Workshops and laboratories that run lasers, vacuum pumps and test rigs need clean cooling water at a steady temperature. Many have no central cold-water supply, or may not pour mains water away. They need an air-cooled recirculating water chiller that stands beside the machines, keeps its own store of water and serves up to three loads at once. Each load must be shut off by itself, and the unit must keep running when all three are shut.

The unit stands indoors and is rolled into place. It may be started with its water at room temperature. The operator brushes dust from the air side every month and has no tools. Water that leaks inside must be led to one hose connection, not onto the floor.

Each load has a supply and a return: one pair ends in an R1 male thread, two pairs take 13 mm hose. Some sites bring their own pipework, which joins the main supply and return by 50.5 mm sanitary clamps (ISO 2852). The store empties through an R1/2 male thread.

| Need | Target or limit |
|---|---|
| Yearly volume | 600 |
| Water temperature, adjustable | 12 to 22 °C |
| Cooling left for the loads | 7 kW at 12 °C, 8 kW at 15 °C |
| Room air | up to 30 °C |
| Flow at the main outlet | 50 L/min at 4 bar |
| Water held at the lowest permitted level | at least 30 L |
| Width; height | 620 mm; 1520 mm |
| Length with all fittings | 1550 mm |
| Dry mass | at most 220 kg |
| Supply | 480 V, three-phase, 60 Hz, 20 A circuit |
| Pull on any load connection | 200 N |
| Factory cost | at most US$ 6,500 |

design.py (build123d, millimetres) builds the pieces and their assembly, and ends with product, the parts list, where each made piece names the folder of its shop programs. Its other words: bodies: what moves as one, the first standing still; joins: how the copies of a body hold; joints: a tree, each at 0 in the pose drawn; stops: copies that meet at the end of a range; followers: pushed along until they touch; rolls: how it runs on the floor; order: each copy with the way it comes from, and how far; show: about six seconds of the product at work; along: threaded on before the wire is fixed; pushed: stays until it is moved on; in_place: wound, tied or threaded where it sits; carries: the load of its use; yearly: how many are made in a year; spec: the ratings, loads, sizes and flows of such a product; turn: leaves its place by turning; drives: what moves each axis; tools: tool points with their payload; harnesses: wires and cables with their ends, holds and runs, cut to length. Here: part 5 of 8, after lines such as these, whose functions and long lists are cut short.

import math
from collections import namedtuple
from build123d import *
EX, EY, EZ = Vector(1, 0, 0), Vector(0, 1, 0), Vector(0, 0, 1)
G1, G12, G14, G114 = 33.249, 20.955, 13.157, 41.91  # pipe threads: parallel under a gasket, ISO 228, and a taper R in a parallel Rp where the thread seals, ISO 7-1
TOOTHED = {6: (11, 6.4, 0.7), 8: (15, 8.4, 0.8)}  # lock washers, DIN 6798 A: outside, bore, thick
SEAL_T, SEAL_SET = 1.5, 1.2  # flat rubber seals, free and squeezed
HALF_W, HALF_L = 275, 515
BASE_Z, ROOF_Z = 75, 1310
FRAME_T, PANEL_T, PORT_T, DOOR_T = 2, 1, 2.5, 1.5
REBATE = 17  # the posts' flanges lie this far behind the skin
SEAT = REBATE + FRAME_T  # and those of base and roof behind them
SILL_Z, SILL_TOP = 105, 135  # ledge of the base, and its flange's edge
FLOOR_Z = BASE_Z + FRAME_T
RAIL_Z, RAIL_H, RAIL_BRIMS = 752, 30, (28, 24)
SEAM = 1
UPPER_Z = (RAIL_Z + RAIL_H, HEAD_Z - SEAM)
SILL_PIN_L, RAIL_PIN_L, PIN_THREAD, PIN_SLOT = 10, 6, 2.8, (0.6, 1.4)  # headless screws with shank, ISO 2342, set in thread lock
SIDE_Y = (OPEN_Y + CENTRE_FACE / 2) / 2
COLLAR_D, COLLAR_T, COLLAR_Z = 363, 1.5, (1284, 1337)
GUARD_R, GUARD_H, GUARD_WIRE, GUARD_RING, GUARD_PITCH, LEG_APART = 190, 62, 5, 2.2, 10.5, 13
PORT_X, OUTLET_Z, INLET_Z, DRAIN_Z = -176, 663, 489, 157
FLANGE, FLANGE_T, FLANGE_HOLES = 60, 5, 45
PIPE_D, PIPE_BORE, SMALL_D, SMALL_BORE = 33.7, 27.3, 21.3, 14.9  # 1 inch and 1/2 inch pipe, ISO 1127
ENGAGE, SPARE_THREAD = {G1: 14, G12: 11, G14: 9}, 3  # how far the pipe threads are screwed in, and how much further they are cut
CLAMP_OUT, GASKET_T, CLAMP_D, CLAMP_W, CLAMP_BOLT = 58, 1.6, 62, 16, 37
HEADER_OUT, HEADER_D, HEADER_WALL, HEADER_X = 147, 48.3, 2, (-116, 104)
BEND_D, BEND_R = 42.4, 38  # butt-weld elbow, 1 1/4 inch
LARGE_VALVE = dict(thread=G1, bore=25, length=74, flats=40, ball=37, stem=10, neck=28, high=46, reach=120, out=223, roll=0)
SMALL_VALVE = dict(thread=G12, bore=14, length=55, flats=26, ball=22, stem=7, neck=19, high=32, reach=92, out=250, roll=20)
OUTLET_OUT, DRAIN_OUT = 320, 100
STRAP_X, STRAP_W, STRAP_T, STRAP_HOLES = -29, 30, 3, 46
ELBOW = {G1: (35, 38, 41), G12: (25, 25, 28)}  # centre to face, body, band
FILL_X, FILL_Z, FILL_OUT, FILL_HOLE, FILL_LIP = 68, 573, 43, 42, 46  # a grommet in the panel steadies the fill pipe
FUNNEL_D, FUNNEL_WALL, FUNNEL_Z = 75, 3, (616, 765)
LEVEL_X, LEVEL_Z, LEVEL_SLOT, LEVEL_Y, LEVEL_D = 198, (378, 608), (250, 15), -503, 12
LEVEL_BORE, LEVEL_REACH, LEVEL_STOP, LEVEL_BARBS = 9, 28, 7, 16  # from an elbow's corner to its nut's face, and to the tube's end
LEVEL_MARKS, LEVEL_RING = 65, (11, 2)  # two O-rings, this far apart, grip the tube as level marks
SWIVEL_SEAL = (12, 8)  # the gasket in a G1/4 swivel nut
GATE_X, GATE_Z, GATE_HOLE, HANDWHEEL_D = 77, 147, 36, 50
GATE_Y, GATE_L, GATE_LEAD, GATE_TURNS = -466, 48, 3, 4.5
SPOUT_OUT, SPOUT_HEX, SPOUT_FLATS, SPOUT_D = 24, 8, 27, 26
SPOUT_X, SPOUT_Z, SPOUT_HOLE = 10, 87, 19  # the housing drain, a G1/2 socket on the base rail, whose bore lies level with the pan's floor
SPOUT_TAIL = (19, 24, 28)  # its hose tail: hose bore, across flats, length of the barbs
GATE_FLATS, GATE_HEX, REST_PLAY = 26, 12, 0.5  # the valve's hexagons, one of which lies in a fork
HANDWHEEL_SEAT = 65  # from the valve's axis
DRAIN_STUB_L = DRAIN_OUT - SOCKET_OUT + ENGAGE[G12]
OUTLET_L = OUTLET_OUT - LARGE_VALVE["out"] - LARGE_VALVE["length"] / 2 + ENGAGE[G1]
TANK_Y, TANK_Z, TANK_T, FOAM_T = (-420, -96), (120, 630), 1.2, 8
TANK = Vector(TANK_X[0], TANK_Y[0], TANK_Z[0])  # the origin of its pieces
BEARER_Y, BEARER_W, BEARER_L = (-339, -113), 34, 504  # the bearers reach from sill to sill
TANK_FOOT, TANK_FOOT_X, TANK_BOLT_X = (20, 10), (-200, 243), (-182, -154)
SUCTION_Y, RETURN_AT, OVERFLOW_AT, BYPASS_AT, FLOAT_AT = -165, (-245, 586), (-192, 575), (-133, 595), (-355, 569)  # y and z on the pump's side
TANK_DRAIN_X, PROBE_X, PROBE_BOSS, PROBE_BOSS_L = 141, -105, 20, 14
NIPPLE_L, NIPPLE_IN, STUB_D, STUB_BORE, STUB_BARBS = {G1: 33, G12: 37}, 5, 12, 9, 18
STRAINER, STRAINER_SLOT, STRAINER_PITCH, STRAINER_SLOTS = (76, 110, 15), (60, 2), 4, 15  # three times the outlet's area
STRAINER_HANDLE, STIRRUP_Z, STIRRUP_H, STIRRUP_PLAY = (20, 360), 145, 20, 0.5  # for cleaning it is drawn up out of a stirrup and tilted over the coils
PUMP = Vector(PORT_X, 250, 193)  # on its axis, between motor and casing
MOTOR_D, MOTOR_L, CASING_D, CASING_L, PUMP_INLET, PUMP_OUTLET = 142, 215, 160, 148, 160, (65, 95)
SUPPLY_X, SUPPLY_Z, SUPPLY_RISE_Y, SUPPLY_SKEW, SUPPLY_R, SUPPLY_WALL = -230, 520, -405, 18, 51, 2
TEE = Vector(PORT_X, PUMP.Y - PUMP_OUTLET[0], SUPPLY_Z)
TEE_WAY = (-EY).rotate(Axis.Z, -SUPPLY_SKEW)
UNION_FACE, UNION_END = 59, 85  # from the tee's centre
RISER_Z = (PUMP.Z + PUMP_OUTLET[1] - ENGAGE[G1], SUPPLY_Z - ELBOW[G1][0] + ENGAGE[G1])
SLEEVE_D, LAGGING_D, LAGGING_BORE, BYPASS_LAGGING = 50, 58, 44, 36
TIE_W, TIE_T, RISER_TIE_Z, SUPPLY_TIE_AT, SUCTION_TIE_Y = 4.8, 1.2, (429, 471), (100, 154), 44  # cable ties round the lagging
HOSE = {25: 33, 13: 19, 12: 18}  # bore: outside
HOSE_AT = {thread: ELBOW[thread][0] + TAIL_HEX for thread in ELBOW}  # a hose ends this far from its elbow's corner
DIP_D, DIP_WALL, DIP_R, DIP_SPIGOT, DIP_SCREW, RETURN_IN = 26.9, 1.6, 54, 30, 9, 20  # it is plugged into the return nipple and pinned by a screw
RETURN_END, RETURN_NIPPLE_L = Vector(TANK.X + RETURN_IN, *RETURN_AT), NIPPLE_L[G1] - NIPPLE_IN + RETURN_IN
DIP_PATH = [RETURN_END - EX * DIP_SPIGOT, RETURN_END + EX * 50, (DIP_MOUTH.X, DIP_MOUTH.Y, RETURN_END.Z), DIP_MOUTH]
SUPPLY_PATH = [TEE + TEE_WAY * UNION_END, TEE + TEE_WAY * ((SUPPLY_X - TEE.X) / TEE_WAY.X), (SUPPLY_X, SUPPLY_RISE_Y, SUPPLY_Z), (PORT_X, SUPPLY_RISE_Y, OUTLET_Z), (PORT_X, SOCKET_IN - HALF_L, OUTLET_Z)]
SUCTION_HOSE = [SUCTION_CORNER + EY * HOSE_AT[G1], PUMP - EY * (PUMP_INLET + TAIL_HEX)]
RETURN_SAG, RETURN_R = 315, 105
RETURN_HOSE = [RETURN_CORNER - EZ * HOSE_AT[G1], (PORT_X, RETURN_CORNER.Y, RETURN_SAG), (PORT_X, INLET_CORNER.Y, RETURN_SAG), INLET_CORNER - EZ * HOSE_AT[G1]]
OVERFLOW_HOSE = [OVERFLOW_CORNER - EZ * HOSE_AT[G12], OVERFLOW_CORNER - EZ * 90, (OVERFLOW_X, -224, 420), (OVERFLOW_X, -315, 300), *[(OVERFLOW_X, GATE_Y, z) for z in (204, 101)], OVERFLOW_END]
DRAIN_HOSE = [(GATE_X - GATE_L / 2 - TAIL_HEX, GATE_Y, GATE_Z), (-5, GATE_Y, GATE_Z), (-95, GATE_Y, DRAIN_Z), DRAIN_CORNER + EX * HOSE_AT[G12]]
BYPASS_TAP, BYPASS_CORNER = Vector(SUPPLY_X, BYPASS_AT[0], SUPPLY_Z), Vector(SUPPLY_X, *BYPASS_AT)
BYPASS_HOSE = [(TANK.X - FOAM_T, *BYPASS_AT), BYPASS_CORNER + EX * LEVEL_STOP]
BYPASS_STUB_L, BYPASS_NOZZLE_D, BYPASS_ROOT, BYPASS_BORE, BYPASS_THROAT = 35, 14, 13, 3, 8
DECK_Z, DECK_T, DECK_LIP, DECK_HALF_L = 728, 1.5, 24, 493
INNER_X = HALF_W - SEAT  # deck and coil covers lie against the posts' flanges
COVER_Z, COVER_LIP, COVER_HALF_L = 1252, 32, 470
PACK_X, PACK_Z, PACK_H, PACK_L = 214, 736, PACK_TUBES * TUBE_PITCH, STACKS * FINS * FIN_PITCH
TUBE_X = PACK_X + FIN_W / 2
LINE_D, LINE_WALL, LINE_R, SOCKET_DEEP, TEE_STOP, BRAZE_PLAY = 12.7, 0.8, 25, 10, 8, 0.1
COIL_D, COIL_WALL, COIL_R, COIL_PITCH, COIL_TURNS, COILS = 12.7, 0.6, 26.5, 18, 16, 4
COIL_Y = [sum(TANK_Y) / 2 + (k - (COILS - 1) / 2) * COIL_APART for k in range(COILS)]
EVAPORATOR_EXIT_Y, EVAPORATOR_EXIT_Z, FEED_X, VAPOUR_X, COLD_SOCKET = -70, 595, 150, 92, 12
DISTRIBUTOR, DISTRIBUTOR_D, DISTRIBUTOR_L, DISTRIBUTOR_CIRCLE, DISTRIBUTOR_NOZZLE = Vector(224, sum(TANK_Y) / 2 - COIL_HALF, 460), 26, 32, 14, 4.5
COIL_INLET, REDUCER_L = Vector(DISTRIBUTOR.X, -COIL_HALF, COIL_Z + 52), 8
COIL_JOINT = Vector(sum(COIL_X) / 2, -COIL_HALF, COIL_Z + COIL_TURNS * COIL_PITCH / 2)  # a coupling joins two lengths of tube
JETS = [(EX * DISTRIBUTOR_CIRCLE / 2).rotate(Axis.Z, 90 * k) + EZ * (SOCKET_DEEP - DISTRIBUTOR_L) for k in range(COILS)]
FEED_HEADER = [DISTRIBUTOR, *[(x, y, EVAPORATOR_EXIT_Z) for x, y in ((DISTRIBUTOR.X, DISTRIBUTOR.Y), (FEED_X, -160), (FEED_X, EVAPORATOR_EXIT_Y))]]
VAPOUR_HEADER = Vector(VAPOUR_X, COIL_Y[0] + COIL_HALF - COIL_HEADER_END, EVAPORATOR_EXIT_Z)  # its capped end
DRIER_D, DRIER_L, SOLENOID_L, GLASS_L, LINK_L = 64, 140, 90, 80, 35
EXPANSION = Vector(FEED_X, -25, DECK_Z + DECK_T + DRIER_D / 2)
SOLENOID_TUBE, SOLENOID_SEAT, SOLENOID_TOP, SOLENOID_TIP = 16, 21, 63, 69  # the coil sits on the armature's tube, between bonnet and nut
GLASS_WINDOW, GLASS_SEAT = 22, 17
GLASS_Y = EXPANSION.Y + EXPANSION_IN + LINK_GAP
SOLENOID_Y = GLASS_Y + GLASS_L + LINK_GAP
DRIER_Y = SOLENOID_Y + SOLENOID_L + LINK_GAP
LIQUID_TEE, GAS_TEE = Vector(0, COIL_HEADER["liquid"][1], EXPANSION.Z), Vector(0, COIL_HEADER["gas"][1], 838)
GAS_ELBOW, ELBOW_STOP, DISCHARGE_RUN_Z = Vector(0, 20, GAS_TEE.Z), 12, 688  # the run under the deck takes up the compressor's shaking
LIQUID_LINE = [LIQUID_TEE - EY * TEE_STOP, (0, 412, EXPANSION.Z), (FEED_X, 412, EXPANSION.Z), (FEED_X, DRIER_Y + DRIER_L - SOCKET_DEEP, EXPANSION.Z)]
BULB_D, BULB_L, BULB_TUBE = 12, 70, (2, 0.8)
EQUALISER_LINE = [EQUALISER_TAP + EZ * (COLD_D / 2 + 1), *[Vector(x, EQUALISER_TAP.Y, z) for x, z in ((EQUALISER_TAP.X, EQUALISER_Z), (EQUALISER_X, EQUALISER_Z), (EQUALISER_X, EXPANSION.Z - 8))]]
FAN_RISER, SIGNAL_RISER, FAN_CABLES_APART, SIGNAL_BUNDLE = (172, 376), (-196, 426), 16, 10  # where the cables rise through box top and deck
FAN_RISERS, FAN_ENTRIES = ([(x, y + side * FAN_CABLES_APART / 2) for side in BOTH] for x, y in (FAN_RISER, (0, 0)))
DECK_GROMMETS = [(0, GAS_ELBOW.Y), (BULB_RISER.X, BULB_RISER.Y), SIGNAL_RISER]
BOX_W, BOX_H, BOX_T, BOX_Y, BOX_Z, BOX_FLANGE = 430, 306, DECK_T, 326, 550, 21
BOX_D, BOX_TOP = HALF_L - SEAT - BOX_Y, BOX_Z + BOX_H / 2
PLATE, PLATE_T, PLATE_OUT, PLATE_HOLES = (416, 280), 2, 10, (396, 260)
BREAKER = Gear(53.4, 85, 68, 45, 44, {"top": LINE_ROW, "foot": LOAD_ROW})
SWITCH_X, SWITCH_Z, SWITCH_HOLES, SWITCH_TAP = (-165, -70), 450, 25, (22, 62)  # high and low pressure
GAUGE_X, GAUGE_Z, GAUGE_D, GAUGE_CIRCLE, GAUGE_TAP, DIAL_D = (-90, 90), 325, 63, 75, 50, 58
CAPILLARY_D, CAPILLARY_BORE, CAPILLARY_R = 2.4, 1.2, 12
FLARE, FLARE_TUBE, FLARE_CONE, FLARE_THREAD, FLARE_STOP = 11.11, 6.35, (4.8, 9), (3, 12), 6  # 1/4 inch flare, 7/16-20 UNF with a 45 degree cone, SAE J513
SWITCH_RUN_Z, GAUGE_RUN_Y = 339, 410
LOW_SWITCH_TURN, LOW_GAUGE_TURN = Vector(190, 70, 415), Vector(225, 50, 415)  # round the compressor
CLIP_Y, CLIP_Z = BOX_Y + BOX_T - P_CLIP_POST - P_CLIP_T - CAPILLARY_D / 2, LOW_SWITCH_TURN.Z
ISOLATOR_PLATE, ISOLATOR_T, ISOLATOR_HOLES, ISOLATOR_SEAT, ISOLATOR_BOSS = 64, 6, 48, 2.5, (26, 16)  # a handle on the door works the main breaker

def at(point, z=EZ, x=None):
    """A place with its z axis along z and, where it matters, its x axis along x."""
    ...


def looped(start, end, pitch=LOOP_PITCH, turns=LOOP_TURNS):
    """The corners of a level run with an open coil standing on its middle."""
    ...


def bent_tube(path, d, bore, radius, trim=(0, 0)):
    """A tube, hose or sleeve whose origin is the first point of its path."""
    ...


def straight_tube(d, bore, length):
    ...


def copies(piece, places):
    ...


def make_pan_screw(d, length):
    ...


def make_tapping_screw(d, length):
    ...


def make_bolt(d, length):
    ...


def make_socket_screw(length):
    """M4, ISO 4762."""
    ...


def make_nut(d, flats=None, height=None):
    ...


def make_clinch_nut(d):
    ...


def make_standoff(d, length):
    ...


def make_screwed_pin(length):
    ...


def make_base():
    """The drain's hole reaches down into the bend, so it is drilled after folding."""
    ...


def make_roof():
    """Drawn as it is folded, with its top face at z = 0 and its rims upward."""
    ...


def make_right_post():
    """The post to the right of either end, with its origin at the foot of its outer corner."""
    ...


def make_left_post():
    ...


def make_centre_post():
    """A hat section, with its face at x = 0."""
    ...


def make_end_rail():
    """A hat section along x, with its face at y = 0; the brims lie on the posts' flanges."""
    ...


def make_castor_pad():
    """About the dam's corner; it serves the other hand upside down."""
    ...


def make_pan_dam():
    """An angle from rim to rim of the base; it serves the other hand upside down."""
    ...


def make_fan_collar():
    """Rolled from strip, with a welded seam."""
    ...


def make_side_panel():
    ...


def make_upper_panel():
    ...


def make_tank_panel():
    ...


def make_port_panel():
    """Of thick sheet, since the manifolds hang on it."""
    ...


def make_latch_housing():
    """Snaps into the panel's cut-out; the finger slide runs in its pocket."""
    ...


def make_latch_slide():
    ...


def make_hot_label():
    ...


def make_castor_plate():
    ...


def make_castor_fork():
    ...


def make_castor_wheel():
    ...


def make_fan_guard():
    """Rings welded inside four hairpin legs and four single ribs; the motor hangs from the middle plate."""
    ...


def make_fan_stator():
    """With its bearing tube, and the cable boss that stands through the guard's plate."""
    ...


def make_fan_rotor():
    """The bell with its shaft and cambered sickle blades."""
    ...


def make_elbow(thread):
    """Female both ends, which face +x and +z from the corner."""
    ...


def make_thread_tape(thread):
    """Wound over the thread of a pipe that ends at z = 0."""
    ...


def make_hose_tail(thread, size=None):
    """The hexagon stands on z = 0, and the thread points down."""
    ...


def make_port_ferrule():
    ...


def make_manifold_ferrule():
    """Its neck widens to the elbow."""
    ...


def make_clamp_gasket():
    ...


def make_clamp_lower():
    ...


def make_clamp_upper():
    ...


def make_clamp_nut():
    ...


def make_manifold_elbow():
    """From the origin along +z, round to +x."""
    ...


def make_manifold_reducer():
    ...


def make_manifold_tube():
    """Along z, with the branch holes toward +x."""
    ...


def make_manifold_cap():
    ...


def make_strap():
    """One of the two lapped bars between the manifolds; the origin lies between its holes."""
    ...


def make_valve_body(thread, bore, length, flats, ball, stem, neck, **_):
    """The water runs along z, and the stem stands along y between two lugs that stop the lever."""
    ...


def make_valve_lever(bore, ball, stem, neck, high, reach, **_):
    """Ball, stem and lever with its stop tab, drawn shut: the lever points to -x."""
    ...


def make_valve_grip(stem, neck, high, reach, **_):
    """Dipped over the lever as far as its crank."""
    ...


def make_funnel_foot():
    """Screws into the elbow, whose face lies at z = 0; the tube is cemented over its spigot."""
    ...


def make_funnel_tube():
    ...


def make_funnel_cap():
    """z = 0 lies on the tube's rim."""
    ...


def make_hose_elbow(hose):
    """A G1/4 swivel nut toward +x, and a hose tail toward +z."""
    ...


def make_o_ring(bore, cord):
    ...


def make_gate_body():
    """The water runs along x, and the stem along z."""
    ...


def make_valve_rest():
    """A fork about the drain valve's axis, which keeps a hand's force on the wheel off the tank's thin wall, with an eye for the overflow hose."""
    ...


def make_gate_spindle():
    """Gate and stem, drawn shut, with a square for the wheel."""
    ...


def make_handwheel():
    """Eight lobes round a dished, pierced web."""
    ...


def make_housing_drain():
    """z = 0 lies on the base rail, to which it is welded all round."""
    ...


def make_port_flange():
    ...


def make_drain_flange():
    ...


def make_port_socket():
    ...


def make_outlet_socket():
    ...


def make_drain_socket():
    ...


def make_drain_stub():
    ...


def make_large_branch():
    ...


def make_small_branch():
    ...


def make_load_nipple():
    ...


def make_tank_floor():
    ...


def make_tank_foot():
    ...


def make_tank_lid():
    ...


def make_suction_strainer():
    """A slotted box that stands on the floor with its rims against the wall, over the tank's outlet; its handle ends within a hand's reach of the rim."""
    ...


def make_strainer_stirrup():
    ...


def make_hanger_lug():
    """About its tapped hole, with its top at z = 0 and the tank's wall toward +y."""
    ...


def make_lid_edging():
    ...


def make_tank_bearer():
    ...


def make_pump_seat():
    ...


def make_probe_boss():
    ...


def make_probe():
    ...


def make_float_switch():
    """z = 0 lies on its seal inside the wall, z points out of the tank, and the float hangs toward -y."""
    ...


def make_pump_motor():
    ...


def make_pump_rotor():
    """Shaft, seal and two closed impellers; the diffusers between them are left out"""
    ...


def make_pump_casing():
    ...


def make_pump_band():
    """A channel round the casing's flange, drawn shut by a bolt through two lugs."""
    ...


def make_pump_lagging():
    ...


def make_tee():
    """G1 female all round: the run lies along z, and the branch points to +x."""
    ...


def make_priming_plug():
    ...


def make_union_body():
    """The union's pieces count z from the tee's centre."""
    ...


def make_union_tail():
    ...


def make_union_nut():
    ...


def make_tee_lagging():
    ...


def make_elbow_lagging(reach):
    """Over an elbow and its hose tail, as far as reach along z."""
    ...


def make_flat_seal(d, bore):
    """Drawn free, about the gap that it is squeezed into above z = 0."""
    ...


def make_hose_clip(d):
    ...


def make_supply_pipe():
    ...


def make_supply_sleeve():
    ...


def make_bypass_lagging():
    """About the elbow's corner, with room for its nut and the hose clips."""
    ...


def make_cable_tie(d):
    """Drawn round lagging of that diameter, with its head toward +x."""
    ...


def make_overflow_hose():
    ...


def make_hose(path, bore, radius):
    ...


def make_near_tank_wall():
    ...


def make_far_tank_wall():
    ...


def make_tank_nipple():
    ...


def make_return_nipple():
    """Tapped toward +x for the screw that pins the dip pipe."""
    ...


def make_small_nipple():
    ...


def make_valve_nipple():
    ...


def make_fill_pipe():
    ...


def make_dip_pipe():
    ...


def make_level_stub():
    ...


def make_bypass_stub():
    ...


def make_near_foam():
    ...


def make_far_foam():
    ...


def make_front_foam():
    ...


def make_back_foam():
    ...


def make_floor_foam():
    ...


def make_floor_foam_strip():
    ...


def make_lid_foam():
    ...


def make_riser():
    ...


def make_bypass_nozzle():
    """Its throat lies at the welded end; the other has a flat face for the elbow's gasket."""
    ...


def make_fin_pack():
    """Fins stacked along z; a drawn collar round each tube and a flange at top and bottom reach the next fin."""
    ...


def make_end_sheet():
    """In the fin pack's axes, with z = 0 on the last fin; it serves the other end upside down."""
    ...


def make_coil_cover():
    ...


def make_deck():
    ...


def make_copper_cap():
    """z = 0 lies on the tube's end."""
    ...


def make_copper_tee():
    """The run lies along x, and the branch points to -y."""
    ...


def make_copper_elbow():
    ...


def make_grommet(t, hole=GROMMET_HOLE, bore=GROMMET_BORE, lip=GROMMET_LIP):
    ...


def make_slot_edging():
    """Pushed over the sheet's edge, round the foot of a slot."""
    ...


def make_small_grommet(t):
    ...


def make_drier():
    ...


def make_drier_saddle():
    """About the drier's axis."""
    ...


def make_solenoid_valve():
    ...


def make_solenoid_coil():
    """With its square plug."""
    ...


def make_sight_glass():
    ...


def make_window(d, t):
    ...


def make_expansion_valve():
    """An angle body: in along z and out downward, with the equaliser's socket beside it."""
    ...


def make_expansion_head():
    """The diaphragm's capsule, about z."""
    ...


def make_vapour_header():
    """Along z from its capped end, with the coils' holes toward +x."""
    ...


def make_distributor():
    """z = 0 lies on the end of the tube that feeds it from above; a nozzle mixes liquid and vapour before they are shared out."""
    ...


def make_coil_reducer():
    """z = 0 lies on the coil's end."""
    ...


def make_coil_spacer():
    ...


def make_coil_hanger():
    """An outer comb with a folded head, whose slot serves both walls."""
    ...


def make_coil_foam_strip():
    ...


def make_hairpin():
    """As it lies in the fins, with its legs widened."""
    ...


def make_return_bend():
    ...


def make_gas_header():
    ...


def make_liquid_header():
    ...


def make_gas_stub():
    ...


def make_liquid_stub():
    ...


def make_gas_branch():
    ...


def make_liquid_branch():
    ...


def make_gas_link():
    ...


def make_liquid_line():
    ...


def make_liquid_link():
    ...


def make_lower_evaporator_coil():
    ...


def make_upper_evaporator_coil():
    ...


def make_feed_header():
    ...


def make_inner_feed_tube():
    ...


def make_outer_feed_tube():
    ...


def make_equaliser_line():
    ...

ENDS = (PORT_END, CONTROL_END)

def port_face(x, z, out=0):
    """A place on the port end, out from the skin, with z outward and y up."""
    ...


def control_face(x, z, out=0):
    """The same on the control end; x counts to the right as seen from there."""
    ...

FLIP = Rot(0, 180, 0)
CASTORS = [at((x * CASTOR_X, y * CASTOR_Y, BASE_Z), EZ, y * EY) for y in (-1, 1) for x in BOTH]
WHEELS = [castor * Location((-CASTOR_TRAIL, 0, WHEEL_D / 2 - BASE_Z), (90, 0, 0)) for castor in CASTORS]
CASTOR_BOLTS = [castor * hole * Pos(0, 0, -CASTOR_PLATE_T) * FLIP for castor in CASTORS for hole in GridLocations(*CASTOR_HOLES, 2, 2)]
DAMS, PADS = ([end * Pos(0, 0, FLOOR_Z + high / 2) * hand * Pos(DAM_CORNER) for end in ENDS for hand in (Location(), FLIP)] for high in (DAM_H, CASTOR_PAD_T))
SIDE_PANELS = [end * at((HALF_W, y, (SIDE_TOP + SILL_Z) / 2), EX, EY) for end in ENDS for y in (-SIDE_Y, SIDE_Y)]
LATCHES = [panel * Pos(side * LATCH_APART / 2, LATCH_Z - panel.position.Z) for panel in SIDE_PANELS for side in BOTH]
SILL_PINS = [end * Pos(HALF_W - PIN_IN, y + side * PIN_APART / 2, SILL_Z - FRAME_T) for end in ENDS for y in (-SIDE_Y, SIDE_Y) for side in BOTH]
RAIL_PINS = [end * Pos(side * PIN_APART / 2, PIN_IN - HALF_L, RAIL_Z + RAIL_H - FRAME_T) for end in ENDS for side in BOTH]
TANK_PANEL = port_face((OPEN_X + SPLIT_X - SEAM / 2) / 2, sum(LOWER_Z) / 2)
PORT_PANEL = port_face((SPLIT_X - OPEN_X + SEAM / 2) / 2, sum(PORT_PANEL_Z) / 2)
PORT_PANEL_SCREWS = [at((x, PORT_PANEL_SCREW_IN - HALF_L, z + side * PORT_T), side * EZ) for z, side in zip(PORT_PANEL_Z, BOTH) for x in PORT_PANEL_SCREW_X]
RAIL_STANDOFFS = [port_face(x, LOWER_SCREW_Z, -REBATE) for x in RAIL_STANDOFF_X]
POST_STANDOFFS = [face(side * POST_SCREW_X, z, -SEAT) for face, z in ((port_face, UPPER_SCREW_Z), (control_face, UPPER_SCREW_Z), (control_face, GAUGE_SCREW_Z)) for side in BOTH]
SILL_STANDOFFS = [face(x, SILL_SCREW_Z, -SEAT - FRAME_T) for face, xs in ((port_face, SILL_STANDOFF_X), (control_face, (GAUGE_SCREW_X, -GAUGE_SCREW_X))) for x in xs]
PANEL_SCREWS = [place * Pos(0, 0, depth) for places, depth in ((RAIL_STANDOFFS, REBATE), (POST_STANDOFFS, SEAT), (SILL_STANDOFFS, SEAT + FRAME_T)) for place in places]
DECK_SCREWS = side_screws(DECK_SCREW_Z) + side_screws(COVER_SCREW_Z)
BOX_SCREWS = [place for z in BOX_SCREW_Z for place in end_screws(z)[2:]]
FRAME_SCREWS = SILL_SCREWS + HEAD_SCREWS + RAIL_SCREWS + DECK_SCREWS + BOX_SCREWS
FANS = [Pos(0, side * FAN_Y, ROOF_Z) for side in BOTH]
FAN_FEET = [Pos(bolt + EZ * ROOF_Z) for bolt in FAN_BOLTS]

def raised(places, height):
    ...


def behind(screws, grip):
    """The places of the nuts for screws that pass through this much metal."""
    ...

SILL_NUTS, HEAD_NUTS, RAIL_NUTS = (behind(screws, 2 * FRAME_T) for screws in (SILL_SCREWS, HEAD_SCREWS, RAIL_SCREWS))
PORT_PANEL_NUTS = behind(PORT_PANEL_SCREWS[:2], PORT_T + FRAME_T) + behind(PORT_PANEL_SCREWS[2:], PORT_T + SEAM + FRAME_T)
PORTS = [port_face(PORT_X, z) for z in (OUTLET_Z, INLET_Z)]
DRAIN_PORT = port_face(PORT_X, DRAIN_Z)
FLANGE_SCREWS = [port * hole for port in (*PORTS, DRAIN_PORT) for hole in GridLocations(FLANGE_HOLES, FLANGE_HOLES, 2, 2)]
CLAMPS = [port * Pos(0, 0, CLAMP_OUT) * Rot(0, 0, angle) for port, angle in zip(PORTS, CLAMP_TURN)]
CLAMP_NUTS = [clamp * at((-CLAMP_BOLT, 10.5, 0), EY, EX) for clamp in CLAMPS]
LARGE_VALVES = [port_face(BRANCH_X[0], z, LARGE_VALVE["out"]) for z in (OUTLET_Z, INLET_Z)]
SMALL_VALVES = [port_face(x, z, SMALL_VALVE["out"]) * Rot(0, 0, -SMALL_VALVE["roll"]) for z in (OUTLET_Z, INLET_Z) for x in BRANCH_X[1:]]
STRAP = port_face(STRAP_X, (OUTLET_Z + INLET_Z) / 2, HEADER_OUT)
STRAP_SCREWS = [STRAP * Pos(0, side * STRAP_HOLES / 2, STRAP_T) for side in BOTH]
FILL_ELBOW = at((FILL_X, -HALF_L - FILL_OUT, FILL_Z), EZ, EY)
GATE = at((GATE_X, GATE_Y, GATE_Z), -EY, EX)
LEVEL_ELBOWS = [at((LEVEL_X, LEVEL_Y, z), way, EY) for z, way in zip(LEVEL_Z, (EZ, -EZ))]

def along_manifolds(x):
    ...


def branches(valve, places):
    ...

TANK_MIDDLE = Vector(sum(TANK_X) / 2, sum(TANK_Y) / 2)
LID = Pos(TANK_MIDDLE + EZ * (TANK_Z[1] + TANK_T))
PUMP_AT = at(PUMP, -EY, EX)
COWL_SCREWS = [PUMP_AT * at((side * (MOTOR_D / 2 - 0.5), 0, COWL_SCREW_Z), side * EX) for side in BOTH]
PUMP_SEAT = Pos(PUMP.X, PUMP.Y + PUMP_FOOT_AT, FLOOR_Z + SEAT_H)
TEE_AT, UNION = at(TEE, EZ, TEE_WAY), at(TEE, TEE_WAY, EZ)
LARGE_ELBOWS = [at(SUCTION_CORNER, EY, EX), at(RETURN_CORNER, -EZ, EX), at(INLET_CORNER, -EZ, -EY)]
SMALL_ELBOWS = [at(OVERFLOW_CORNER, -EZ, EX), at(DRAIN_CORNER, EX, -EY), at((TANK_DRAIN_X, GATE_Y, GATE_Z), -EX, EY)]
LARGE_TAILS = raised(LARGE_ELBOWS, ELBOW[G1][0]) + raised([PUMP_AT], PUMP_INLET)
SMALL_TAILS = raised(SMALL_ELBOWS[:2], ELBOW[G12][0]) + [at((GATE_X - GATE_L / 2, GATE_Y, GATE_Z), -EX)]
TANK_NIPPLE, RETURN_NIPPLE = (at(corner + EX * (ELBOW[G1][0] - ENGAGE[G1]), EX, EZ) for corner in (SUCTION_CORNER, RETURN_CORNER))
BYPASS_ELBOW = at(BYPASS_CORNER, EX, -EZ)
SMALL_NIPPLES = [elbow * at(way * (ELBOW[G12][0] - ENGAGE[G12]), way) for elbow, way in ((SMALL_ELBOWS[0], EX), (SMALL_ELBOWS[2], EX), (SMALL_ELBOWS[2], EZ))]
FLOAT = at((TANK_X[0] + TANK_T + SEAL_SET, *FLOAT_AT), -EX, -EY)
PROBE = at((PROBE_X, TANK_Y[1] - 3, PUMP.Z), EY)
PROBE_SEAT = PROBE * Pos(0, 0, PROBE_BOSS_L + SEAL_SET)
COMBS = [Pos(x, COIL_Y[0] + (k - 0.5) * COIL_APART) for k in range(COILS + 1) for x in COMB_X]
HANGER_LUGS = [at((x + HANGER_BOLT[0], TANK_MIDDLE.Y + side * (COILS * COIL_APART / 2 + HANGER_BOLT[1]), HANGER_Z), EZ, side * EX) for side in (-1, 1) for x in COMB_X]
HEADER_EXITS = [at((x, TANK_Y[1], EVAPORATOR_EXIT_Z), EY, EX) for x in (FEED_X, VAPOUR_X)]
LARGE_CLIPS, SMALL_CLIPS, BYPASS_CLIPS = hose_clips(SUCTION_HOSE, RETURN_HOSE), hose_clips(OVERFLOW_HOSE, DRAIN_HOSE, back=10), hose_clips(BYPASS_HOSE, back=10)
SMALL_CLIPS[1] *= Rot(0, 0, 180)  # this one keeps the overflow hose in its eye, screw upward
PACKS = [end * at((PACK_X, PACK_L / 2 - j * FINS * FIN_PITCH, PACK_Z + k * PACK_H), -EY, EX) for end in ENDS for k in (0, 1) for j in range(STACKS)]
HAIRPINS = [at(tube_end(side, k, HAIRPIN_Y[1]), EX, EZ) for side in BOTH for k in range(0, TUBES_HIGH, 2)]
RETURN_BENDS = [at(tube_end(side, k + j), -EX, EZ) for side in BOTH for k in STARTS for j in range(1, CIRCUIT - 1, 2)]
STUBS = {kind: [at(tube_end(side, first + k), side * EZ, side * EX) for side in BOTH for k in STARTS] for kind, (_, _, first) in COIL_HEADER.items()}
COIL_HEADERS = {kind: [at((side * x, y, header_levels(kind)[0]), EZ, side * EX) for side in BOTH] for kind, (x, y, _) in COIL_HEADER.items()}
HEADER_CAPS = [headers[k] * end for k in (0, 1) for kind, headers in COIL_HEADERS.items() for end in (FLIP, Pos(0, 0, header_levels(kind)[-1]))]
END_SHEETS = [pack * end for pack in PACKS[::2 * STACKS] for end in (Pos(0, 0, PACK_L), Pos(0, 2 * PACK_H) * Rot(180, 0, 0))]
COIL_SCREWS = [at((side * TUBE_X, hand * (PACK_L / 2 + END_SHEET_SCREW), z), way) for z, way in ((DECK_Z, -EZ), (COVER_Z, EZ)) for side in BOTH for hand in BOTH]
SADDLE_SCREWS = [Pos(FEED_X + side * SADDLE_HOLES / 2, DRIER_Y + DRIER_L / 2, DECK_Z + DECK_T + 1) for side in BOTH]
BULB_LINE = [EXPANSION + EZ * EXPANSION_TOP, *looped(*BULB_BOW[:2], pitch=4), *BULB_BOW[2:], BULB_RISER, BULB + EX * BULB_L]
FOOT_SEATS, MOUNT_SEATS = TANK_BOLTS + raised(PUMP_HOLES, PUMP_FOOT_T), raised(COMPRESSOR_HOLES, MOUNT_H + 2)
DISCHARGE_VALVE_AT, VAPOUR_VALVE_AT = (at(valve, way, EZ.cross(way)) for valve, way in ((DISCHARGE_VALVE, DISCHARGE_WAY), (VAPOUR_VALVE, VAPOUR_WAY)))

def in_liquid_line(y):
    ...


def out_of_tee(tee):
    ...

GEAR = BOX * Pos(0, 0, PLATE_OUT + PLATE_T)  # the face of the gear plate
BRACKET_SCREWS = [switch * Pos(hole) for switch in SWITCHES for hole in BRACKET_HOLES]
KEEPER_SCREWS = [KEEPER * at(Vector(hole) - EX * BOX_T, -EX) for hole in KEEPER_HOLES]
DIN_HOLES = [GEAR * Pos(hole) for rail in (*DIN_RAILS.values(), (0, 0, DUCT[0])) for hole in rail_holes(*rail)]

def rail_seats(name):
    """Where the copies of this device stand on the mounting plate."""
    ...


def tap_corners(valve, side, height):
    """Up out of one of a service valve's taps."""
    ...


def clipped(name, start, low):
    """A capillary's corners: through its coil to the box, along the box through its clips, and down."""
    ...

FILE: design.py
ISOLATOR_DRIVE = GEAR * Pos(rail_seats("Main breaker")[0] + EZ * BREAKER.deep)
ISOLATOR = control_face(-ISOLATOR_DRIVE.position.X, ISOLATOR_DRIVE.position.Z)
ISOLATOR_SCREWS = raised([ISOLATOR * hole for hole in GridLocations(ISOLATOR_HOLES, ISOLATOR_HOLES, 2, 2)], ISOLATOR_SEAT)
SWITCH_TAP_Y, SWITCH_TAP_Z, GAUGE_TAP_Y = BOX_Y - FRAME_T - SWITCH_TAP[0], SWITCH_Z - SWITCH_TAP[1] - FLARE_STOP, HALF_L - GAUGE_TAP - FLARE_STOP
HIGH_TAP, HIGH_GAUGE_TAP = tap_corners(DISCHARGE_VALVE_AT, 1, SWITCH_RUN_Z), tap_corners(DISCHARGE_VALVE_AT, -1, CLIP_Z)
HIGH_SWITCH_LINE = [HIGH_TAP[0], *looped(HIGH_TAP[1], (SWITCH_X[0], SWITCH_TAP_Y, SWITCH_RUN_Z)), (SWITCH_X[0], SWITCH_TAP_Y, SWITCH_TAP_Z)]
HIGH_GAUGE_LINE = [HIGH_GAUGE_TAP[0], *clipped("High gauge", HIGH_GAUGE_TAP[1], GAUGE_Z), *[(GAUGE_X[0], y, GAUGE_Z) for y in (GAUGE_RUN_Y, GAUGE_TAP_Y)]]
LOW_SWITCH_LINE = [*tap_corners(VAPOUR_VALVE_AT, 1, CLIP_Z), *clipped("Low switch", LOW_SWITCH_TURN, SWITCH_RUN_Z), *[(SWITCH_X[1], SWITCH_TAP_Y, z) for z in (SWITCH_RUN_Z, SWITCH_TAP_Z)]]
LOW_GAUGE_LINE = [*tap_corners(VAPOUR_VALVE_AT, -1, CLIP_Z), *clipped("Low gauge", LOW_GAUGE_TURN, GAUGE_Z), *[(GAUGE_X[1], y, GAUGE_Z) for y in (GAUGE_RUN_Y, GAUGE_TAP_Y)]]
CAPILLARIES = {"High gauge": HIGH_GAUGE_LINE, "High switch": HIGH_SWITCH_LINE, "Low switch": LOW_SWITCH_LINE, "Low gauge": LOW_GAUGE_LINE}
FLARES = raised([at(path[-1], Vector(path[-2]) - Vector(path[-1])) for path in CAPILLARIES.values()], -FLARE_STOP)


if __name__ == "__main__":
    assembly = Compound(children=[
        Pos(0, 0, BASE_Z) * make_base(),  # Base-1
        Pos(0, 0, ROOF_Z) * FLIP * make_roof(),  # Roof-1
        *copies(make_right_post(), [end * Pos(HALF_W, -HALF_L, FLOOR_Z) for end in ENDS]),  # Right post
        *copies(make_left_post(), [end * Pos(-HALF_W, -HALF_L, FLOOR_Z) for end in ENDS]),  # Left post
        *copies(make_centre_post(), [end * Pos(HALF_W, 0, SILL_Z + FRAME_T) for end in ENDS]),  # Centre post
        *copies(make_end_rail(), [end * Pos(0, -HALF_L, RAIL_Z) for end in ENDS]),  # End rail
        *copies(make_pan_screw(5, 8), FRAME_SCREWS),  # Frame screw
        *copies(make_castor_pad(), PADS),  # Castor pad
        *copies(make_pan_dam(), DAMS),  # Pan dam
        *copies(make_castor_plate(), CASTORS),  # Castor plate
        *copies(make_castor_fork(), CASTORS),  # Castor fork
        *copies(make_castor_wheel(), WHEELS),  # Castor wheel
        *copies(make_bolt(6, 12), CASTOR_BOLTS),  # Castor bolt
        *copies(make_side_panel(), SIDE_PANELS),  # Side panel
        *copies(make_latch_housing(), LATCHES),  # Latch housing
        *copies(make_latch_slide(), LATCHES),  # Latch slide
        *copies(make_hot_label(), [end * at((INNER_X, y, DECK_Z + 13), EX, EY) for end in ENDS for y in (-SIDE_Y, SIDE_Y)]),  # Hot label
        *copies(make_screwed_pin(SILL_PIN_L), SILL_PINS),  # Panel pin
        *copies(make_screwed_pin(RAIL_PIN_L), RAIL_PINS),  # Rail pin
        port_face(0, sum(UPPER_Z) / 2) * make_upper_panel(),  # Upper panel-1
        TANK_PANEL * make_tank_panel(),  # Tank panel-1
        PORT_PANEL * make_port_panel(),  # Port panel-1
        *copies(make_socket_screw(10), PORT_PANEL_SCREWS),  # Port panel screw
        *copies(straight_tube(8, 4.1, SEAM), behind(PORT_PANEL_SCREWS[2:], PORT_T)),  # Port panel shim
        *copies(make_standoff(5, REBATE - PANEL_T), RAIL_STANDOFFS),  # Rail standoff
        *copies(make_standoff(5, SEAT - PANEL_T), POST_STANDOFFS),  # Post standoff
        *copies(make_standoff(5, SEAT + FRAME_T - PANEL_T), SILL_STANDOFFS),  # Sill standoff
        *copies(make_pan_screw(5, 10), PANEL_SCREWS),  # Panel screw
        *copies(make_fan_collar(), raised(FANS, COLLAR_Z[0] - ROOF_Z)),  # Fan collar
        *copies(make_fan_guard(), FANS),  # Fan guard
        *copies(make_fan_stator(), FANS),  # Fan stator
        *copies(make_fan_rotor(), FANS),  # Fan rotor
        *copies(make_clinch_nut(6), [foot * FLIP for foot in raised(FAN_FEET, -FRAME_T)]),  # Fan nut
        *copies(straight_tube(17, 6.4, 3), raised(FAN_FEET, GUARD_WIRE)),  # Fan washer
        *copies(make_bolt(6, 16), raised(FAN_FEET, GUARD_WIRE + 3 + TOOTHED[6][2])),  # Fan bolt

        *copies(make_port_flange(), raised(PORTS, -PORT_T - FLANGE_T)),  # Port flange
        DRAIN_PORT * Pos(0, 0, -PORT_T - FLANGE_T) * make_drain_flange(),  # Drain flange-1
        PORTS[0] * make_outlet_socket(),  # Outlet socket-1
        PORTS[1] * make_port_socket(),  # Port socket-1
        DRAIN_PORT * make_drain_socket(),  # Drain socket-1
        DRAIN_PORT * Pos(0, 0, DRAIN_OUT - DRAIN_STUB_L) * make_drain_stub(),  # Drain stub-1
        *copies(make_pan_screw(5, 8), [*FLANGE_SCREWS, Pos(RETURN_END + Vector(-DIP_SCREW, 0, PIPE_D / 2))]),  # Stainless screw
        *copies(make_port_ferrule(), [port * FLIP for port in raised(PORTS, CLAMP_OUT - GASKET_T / 2)]),  # Port ferrule
        *copies(make_clamp_gasket(), raised(PORTS, CLAMP_OUT)),  # Clamp gasket
        *copies(make_clamp_lower(), CLAMPS),  # Clamp lower jaw
        *copies(make_clamp_upper(), CLAMPS),  # Clamp upper jaw
        *copies(make_clamp_nut(), CLAMP_NUTS),  # Clamp wing nut
        *copies(make_manifold_ferrule(), raised(PORTS, CLAMP_OUT + GASKET_T / 2)),  # Manifold ferrule
        *copies(make_manifold_elbow(), raised(PORTS, HEADER_OUT - BEND_R)),  # Manifold elbow
        *copies(make_manifold_reducer(), along_manifolds(PORT_X + BEND_R)),  # Manifold reducer
        *copies(make_manifold_tube(), along_manifolds(HEADER_X[0])),  # Manifold tube
        *copies(make_manifold_cap(), along_manifolds(HEADER_X[1])),  # Manifold cap
        *copies(make_large_branch(), branches(LARGE_VALVE, LARGE_VALVES)),  # Large branch
        *copies(make_small_branch(), branches(SMALL_VALVE, SMALL_VALVES)),  # Small branch
        *copies(make_strap(), [STRAP, STRAP * Rot(180, 0, 0)]),  # Strap
        *copies(make_pan_screw(5, 12), STRAP_SCREWS),  # Strap screw
        *copies(make_nut(5), behind(STRAP_SCREWS, 2 * STRAP_T)),  # Strap nut
        *copies(make_valve_body(**LARGE_VALVE), LARGE_VALVES),  # Large valve body
        *copies(make_valve_lever(**LARGE_VALVE), LARGE_VALVES),  # Large valve lever
        *copies(make_valve_grip(**LARGE_VALVE), LARGE_VALVES),  # Large valve grip
        *copies(make_valve_body(**SMALL_VALVE), SMALL_VALVES),  # Small valve body
        *copies(make_valve_lever(**SMALL_VALVE), SMALL_VALVES),  # Small valve lever
        *copies(make_valve_grip(**SMALL_VALVE), SMALL_VALVES),  # Small valve grip
        *copies(make_load_nipple(), raised(LARGE_VALVES, OUTLET_OUT - OUTLET_L - LARGE_VALVE["out"])),  # Load nipple
        *copies(make_thread_tape(G1), raised(LARGE_VALVES, OUTLET_OUT - LARGE_VALVE["out"])),  # Thread tape
        *copies(make_hose_tail(G12), raised(SMALL_VALVES, SMALL_VALVE["length"] / 2)),  # Load tail
        FILL_ELBOW * make_elbow(G1),  # Fill elbow-1
        port_face(FILL_X, FILL_Z, -PANEL_T) * make_grommet(PANEL_T, FILL_HOLE, PIPE_D, FILL_LIP),  # Fill grommet-1
        FILL_ELBOW * Pos(0, 0, ELBOW[G1][0]) * make_funnel_foot(),  # Funnel foot-1
        FILL_ELBOW * Pos(0, 0, FUNNEL_Z[0] + 8 - FILL_Z) * make_funnel_tube(),  # Funnel tube-1
        FILL_ELBOW * Pos(0, 0, FUNNEL_Z[1] - FILL_Z) * make_funnel_cap(),  # Funnel cap-1
        *copies(make_hose_elbow(LEVEL_BORE), LEVEL_ELBOWS),  # Level elbow
        *copies(make_flat_seal(*SWIVEL_SEAL), [elbow * at(EX * (LEVEL_REACH - ENGAGE[G14]), -EX) for elbow in (*LEVEL_ELBOWS, BYPASS_ELBOW)]),  # Swivel seal
        LEVEL_ELBOWS[0] * Pos(0, 0, LEVEL_STOP) * straight_tube(LEVEL_D, LEVEL_BORE, LEVEL_Z[1] - LEVEL_Z[0] - 2 * LEVEL_STOP),  # Level tube-1
        *copies(make_hose_clip(LEVEL_D), raised(LEVEL_ELBOWS, LEVEL_STOP + LEVEL_BARBS / 2)),  # Level clip
        *copies(make_o_ring(*LEVEL_RING), raised(LEVEL_ELBOWS, (LEVEL_Z[1] - LEVEL_Z[0] - LEVEL_MARKS) / 2)),  # Level ring
        GATE * make_gate_body(),  # Drain valve body-1
        at((GATE_X - (GATE_L - GATE_HEX) / 2, GATE_Y, GATE_Z), EX, EY) * make_valve_rest(),  # Valve rest-1
        GATE * make_gate_spindle(),  # Drain valve spindle-1
        GATE * Pos(0, 0, HANDWHEEL_SEAT) * make_handwheel(),  # Handwheel-1
        GATE * Pos(0, 0, HANDWHEEL_SEAT + 6) * make_nut(5),  # Handwheel nut-1
        port_face(SPOUT_X, SPOUT_Z) * make_housing_drain(),  # Housing drain-1
        port_face(SPOUT_X, SPOUT_Z, SPOUT_OUT) * make_hose_tail(G12, SPOUT_TAIL),  # Housing tail-1

        *copies(make_tank_bearer(), [Pos(0, y, TANK.Z - TANK_FOOT[1]) for y in BEARER_Y]),  # Tank bearer
        PUMP_SEAT * make_pump_seat(),  # Pump seat-1
        Pos(TANK) * make_near_tank_wall(),  # Near tank wall-1
        Pos(TANK) * make_far_tank_wall(),  # Far tank wall-1
        Pos(TANK) * make_tank_floor(),  # Tank floor-1
        *copies(make_tank_foot(), [Pos(TANK_FOOT_X[0], y, TANK.Z - TANK_FOOT[1] / 2) for y in BEARER_Y]),  # Tank foot
        *copies(make_bolt(8, 20), raised(FOOT_SEATS, TOOTHED[8][2])),  # Foot bolt
        *copies(straight_tube(*TOOTHED[8]), FOOT_SEATS + MOUNT_SEATS),  # Lock washer
        TANK_NIPPLE * make_tank_nipple(),  # Tank nipple-1
        RETURN_NIPPLE * make_return_nipple(),  # Return nipple-1
        Pos(DIP_PATH[0]) * make_dip_pipe(),  # Dip pipe-1
        *copies(make_small_nipple(), SMALL_NIPPLES[:2]),  # Small nipple
        SMALL_NIPPLES[2] * make_valve_nipple(),  # Valve nipple-1
        at((FILL_X, TANK.Y + NIPPLE_IN, FILL_Z), -EY) * make_fill_pipe(),  # Fill pipe-1
        *copies(make_level_stub(), [at((LEVEL_X, TANK.Y + NIPPLE_IN, z), -EY) for z in LEVEL_Z]),  # Level stub
        at((TANK.X + NIPPLE_IN, *BYPASS_AT), -EX) * make_bypass_stub(),  # Bypass stub-1
        at((TANK.X + TANK_T + STRAINER[2], SUCTION_Y, TANK.Z + TANK_T), EX, EY) * make_suction_strainer(),  # Suction strainer-1
        at((TANK.X + 2 * TANK_T + STRAINER[2] + STIRRUP_PLAY, SUCTION_Y, STIRRUP_Z), EX, EY) * make_strainer_stirrup(),  # Strainer stirrup-1
        *copies(make_hanger_lug(), HANGER_LUGS),  # Hanger lug
        PROBE * make_probe_boss(),  # Probe boss-1
        PROBE * Pos(0, 0, PROBE_BOSS_L) * make_flat_seal(18, 13.2),  # Probe seal-1
        PROBE_SEAT * make_probe(),  # Temperature probe-1
        FLOAT * make_float_switch(),  # Float switch-1
        FLOAT * make_flat_seal(18, 10),  # Float seal-1
        FLOAT * Pos(0, 0, SEAL_SET + TANK_T) * make_nut(10, 16, 5),  # Float switch nut-1
        Pos(TANK) * make_near_foam(),  # Near foam-1
        Pos(TANK) * make_far_foam(),  # Far foam-1
        Pos(TANK) * make_front_foam(),  # Front foam-1
        Pos(TANK) * make_back_foam(),  # Back foam-1
        Pos(TANK_MIDDLE.X, sum(BEARER_Y) / 2, TANK.Z - FOAM_T) * make_floor_foam(),  # Floor foam-1
        Pos(TANK_MIDDLE.X, TANK.Y + 34, TANK.Z - FOAM_T) * make_floor_foam_strip(),  # Floor foam strip-1
        LID * make_tank_lid(),  # Tank lid-1
        LID * make_lid_foam(),  # Lid foam-1
        LID * make_lid_edging(),  # Lid edging-1
        PUMP_AT * make_pump_motor(),  # Pump motor-1
        PUMP_AT * make_pump_casing(),  # Pump casing-1
        PUMP_AT * make_pump_rotor(),  # Pump rotor-1
        PUMP_AT * make_pump_band(),  # Pump band-1
        *copies(make_pan_screw(4, 6), COWL_SCREWS),  # Cowl screw
        PUMP_AT * make_pump_lagging(),  # Pump lagging-1
        Pos(TEE.X, TEE.Y, RISER_Z[0]) * make_riser(),  # Riser-1
        Pos(TEE.X, TEE.Y, RISER_Z[0] + ENGAGE[G1]) * straight_tube(SLEEVE_D, PIPE_D, SUPPLY_Z - 44 - RISER_Z[0] - ENGAGE[G1]),  # Riser sleeve-1
        TEE_AT * make_tee(),  # Tee-1
        TEE_AT * Pos(0, 0, ELBOW[G1][0]) * make_priming_plug(),  # Priming plug-1
        TEE_AT * make_tee_lagging(),  # Tee lagging-1
        UNION * make_union_body(),  # Union body-1
        UNION * Pos(0, 0, UNION_FACE - 0.15) * straight_tube(38, 27, 2.3),  # Union gasket-1
        UNION * make_union_tail(),  # Union tail-1
        UNION * make_union_nut(),  # Union nut-1
        Pos(SUPPLY_PATH[0]) * make_supply_pipe(),  # Supply pipe-1
        Pos(SUPPLY_PATH[0]) * make_supply_sleeve(),  # Supply lagging-1
        Pos(BYPASS_TAP + EZ * BYPASS_ROOT) * make_bypass_nozzle(),  # Bypass nozzle-1
        BYPASS_ELBOW * make_hose_elbow(STUB_D),  # Bypass elbow-1
        *copies(make_elbow(G1), LARGE_ELBOWS),  # Large elbow
        *copies(make_elbow(G12), SMALL_ELBOWS),  # Small elbow
        *copies(make_hose_tail(G1), LARGE_TAILS),  # Large tail
        *copies(make_hose_tail(G12), SMALL_TAILS),  # Small tail
        Pos(SUCTION_HOSE[0]) * make_hose(SUCTION_HOSE, 25, 0),  # Suction hose-1
        Pos(RETURN_HOSE[0]) * make_hose(RETURN_HOSE, 25, RETURN_R),  # Return hose-1
        Pos(OVERFLOW_HOSE[0]) * make_overflow_hose(),  # Overflow hose-1
        Pos(DRAIN_HOSE[0]) * make_hose(DRAIN_HOSE, 13, 150),  # Drain hose-1
        Pos(BYPASS_HOSE[0]) * make_hose(BYPASS_HOSE, 12, 0),  # Bypass hose-1
        *copies(make_hose_clip(HOSE[25]), LARGE_CLIPS),  # Large hose clip
        *copies(make_hose_clip(HOSE[13]), SMALL_CLIPS),  # Small hose clip
        *copies(make_hose_clip(HOSE[12]), BYPASS_CLIPS),  # Bypass clip
        LARGE_ELBOWS[0] * make_elbow_lagging(PUMP.Y - PUMP_INLET - SUCTION_Y + 2),  # Suction lagging-1
        *copies(make_elbow_lagging(HOSE_AT[G1] + 22), LARGE_ELBOWS[1:]),  # Elbow lagging
        Pos(RETURN_HOSE[0]) * bent_tube(RETURN_HOSE, SLEEVE_D + 2, HOSE[25], RETURN_R, (22, 22)),  # Return sleeve-1
        Pos(BYPASS_CORNER) * make_bypass_lagging(),  # Bypass lagging-1
        *copies(make_cable_tie(SLEEVE_D), [Pos(TEE.X, TEE.Y, z) for z in RISER_TIE_Z] + [at(TEE + TEE_WAY * along, TEE_WAY, -EZ) for along in SUPPLY_TIE_AT]),  # Sleeve tie
        at((PORT_X, SUCTION_TIE_Y, PUMP.Z), EY, EX) * make_cable_tie(LAGGING_D),  # Suction tie-1

        Pos(0, 0, DECK_Z) * make_deck(),  # Deck-1
        *copies(make_fin_pack(), PACKS),  # Fin pack
        *copies(make_end_sheet(), END_SHEETS),  # End sheet
        *copies(make_coil_cover(), [end * Pos(INNER_X, 0, COVER_Z) for end in ENDS]),  # Coil cover
        *copies(make_coil_foam_strip(), [end * Pos(TUBE_X, 0, z) for z in (DECK_Z + DECK_T, PACK_Z + 2 * PACK_H) for end in ENDS]),  # Coil foam strip
        *copies(make_tapping_screw(4.2, 9.5), COIL_SCREWS + SADDLE_SCREWS),  # Sheet screw
        *copies(make_clinch_nut(5), behind(DECK_SCREWS + BOX_SCREWS, FRAME_T + DECK_T) + SILL_NUTS + HEAD_NUTS + RAIL_NUTS),  # Clinch nut

        *copies(make_clinch_nut(4), PORT_PANEL_NUTS + behind(DIN_HOLES, PLATE_T) + behind(KEEPER_SCREWS + BRACKET_SCREWS, BOX_T + FRAME_T)),  # Small clinch nut
        *copies(make_hairpin(), HAIRPINS),  # Hairpin
        *copies(make_return_bend(), RETURN_BENDS),  # Return bend
        *copies(make_gas_stub(), STUBS["gas"]),  # Gas stub
        *copies(make_liquid_stub(), STUBS["liquid"]),  # Liquid stub
        *copies(make_gas_header(), COIL_HEADERS["gas"]),  # Gas header
        *copies(make_liquid_header(), COIL_HEADERS["liquid"]),  # Liquid header
        *copies(make_copper_cap(), [*HEADER_CAPS, at(VAPOUR_HEADER, -EY)]),  # Copper cap
        *copies(make_gas_branch(), out_of_tee(GAS_TEE)),  # Gas branch
        *copies(make_liquid_branch(), out_of_tee(LIQUID_TEE)),  # Liquid branch
        *copies(make_copper_tee(), [Pos(GAS_TEE), Pos(LIQUID_TEE)]),  # Copper tee
        at(GAS_TEE - EY * TEE_STOP, -EY) * make_gas_link(),  # Gas link-1
        at(GAS_ELBOW, -EZ, EY) * make_copper_elbow(),  # Copper elbow-1
        Pos(LIQUID_LINE[0]) * make_liquid_line(),  # Liquid line-1
        in_liquid_line(DRIER_Y) * make_drier(),  # Filter drier-1
        in_liquid_line(DRIER_Y + DRIER_L / 2) * make_drier_saddle(),  # Drier saddle-1
        in_liquid_line(SOLENOID_Y) * make_solenoid_valve(),  # Solenoid valve-1
        in_liquid_line(SOLENOID_Y) * make_solenoid_coil(),  # Solenoid coil-1
        in_liquid_line(SOLENOID_Y) * at((0, SOLENOID_TOP, SOLENOID_L / 2), EY) * make_nut(SOLENOID_TUBE, 21, 5),  # Solenoid nut-1
        in_liquid_line(GLASS_Y) * make_sight_glass(),  # Sight glass-1
        Pos(FEED_X, GLASS_Y + GLASS_L / 2, EXPANSION.Z + GLASS_SEAT) * make_window(GLASS_WINDOW, 4),  # Sight window-1
        in_liquid_line(EXPANSION.Y) * make_expansion_valve(),  # Expansion valve-1
        Pos(EXPANSION) * make_expansion_head(),  # Expansion head-1
        Pos(BULB_LINE[0]) * bent_tube(BULB_LINE, *BULB_TUBE, CAPILLARY_R),  # Phial capillary-1
        Pos(EQUALISER_LINE[0]) * make_equaliser_line(),  # Equaliser line-1
        *copies(make_liquid_link(), [in_liquid_line(y + SOCKET_DEEP - LINK_L) for y in (DRIER_Y, SOLENOID_Y, GLASS_Y)]),  # Liquid link
        *copies(make_grommet(DECK_T), [Pos(x, y, DECK_Z) for x, y in DECK_GROMMETS]),  # Grommet
        Pos(*SIGNAL_RISER, BOX_TOP - BOX_T) * make_grommet(BOX_T, bore=SIGNAL_BUNDLE),  # Box grommet-1
        *copies(make_small_grommet(DECK_T), [Pos(x, y, z) for z in (DECK_Z, BOX_TOP - BOX_T) for x, y in FAN_RISERS]),  # Small grommet
        *copies(make_small_grommet(FRAME_T), [Pos(x, y, ROOF_Z - FRAME_T) for x, y in FAN_ENTRIES]),  # Roof grommet
        *copies(make_lower_evaporator_coil(), [Pos(0, y) for y in COIL_Y]),  # Lower evaporator coil
        *copies(make_upper_evaporator_coil(), [Pos(0, y) for y in COIL_Y]),  # Upper evaporator coil
        *copies(straight_tube(COIL_D + 2, COIL_D + BRAZE_PLAY, 2 * SOCKET_DEEP), [at(COIL_JOINT + Vector(-SOCKET_DEEP, y), EX) for y in COIL_Y]),  # Coil coupling
        Pos(FEED_HEADER[0]) * make_feed_header(),  # Feed header-1
        Pos(DISTRIBUTOR) * make_distributor(),  # Distributor-1
        *copies(make_inner_feed_tube(), [Pos(DISTRIBUTOR) * end * Pos(JETS[0]) for end in ENDS]),  # Inner feed tube
        *copies(make_outer_feed_tube(), [Pos(DISTRIBUTOR) * end * Pos(JETS[1]) for end in ENDS]),  # Outer feed tube
        *copies(make_coil_reducer(), [Pos(COIL_INLET + EY * y) for y in COIL_Y]),  # Coil reducer
        at(VAPOUR_HEADER, EY, -EZ) * make_vapour_header(),  # Vapour header-1
        *copies(make_slot_edging(), raised(HEADER_EXITS, -TANK_T / 2)),  # Slot edging
        *copies(make_coil_spacer(), COMBS[2:-2]),  # Coil spacer
        *copies(make_coil_hanger(), COMBS[:2] + COMBS[-2:]),  # Coil hanger
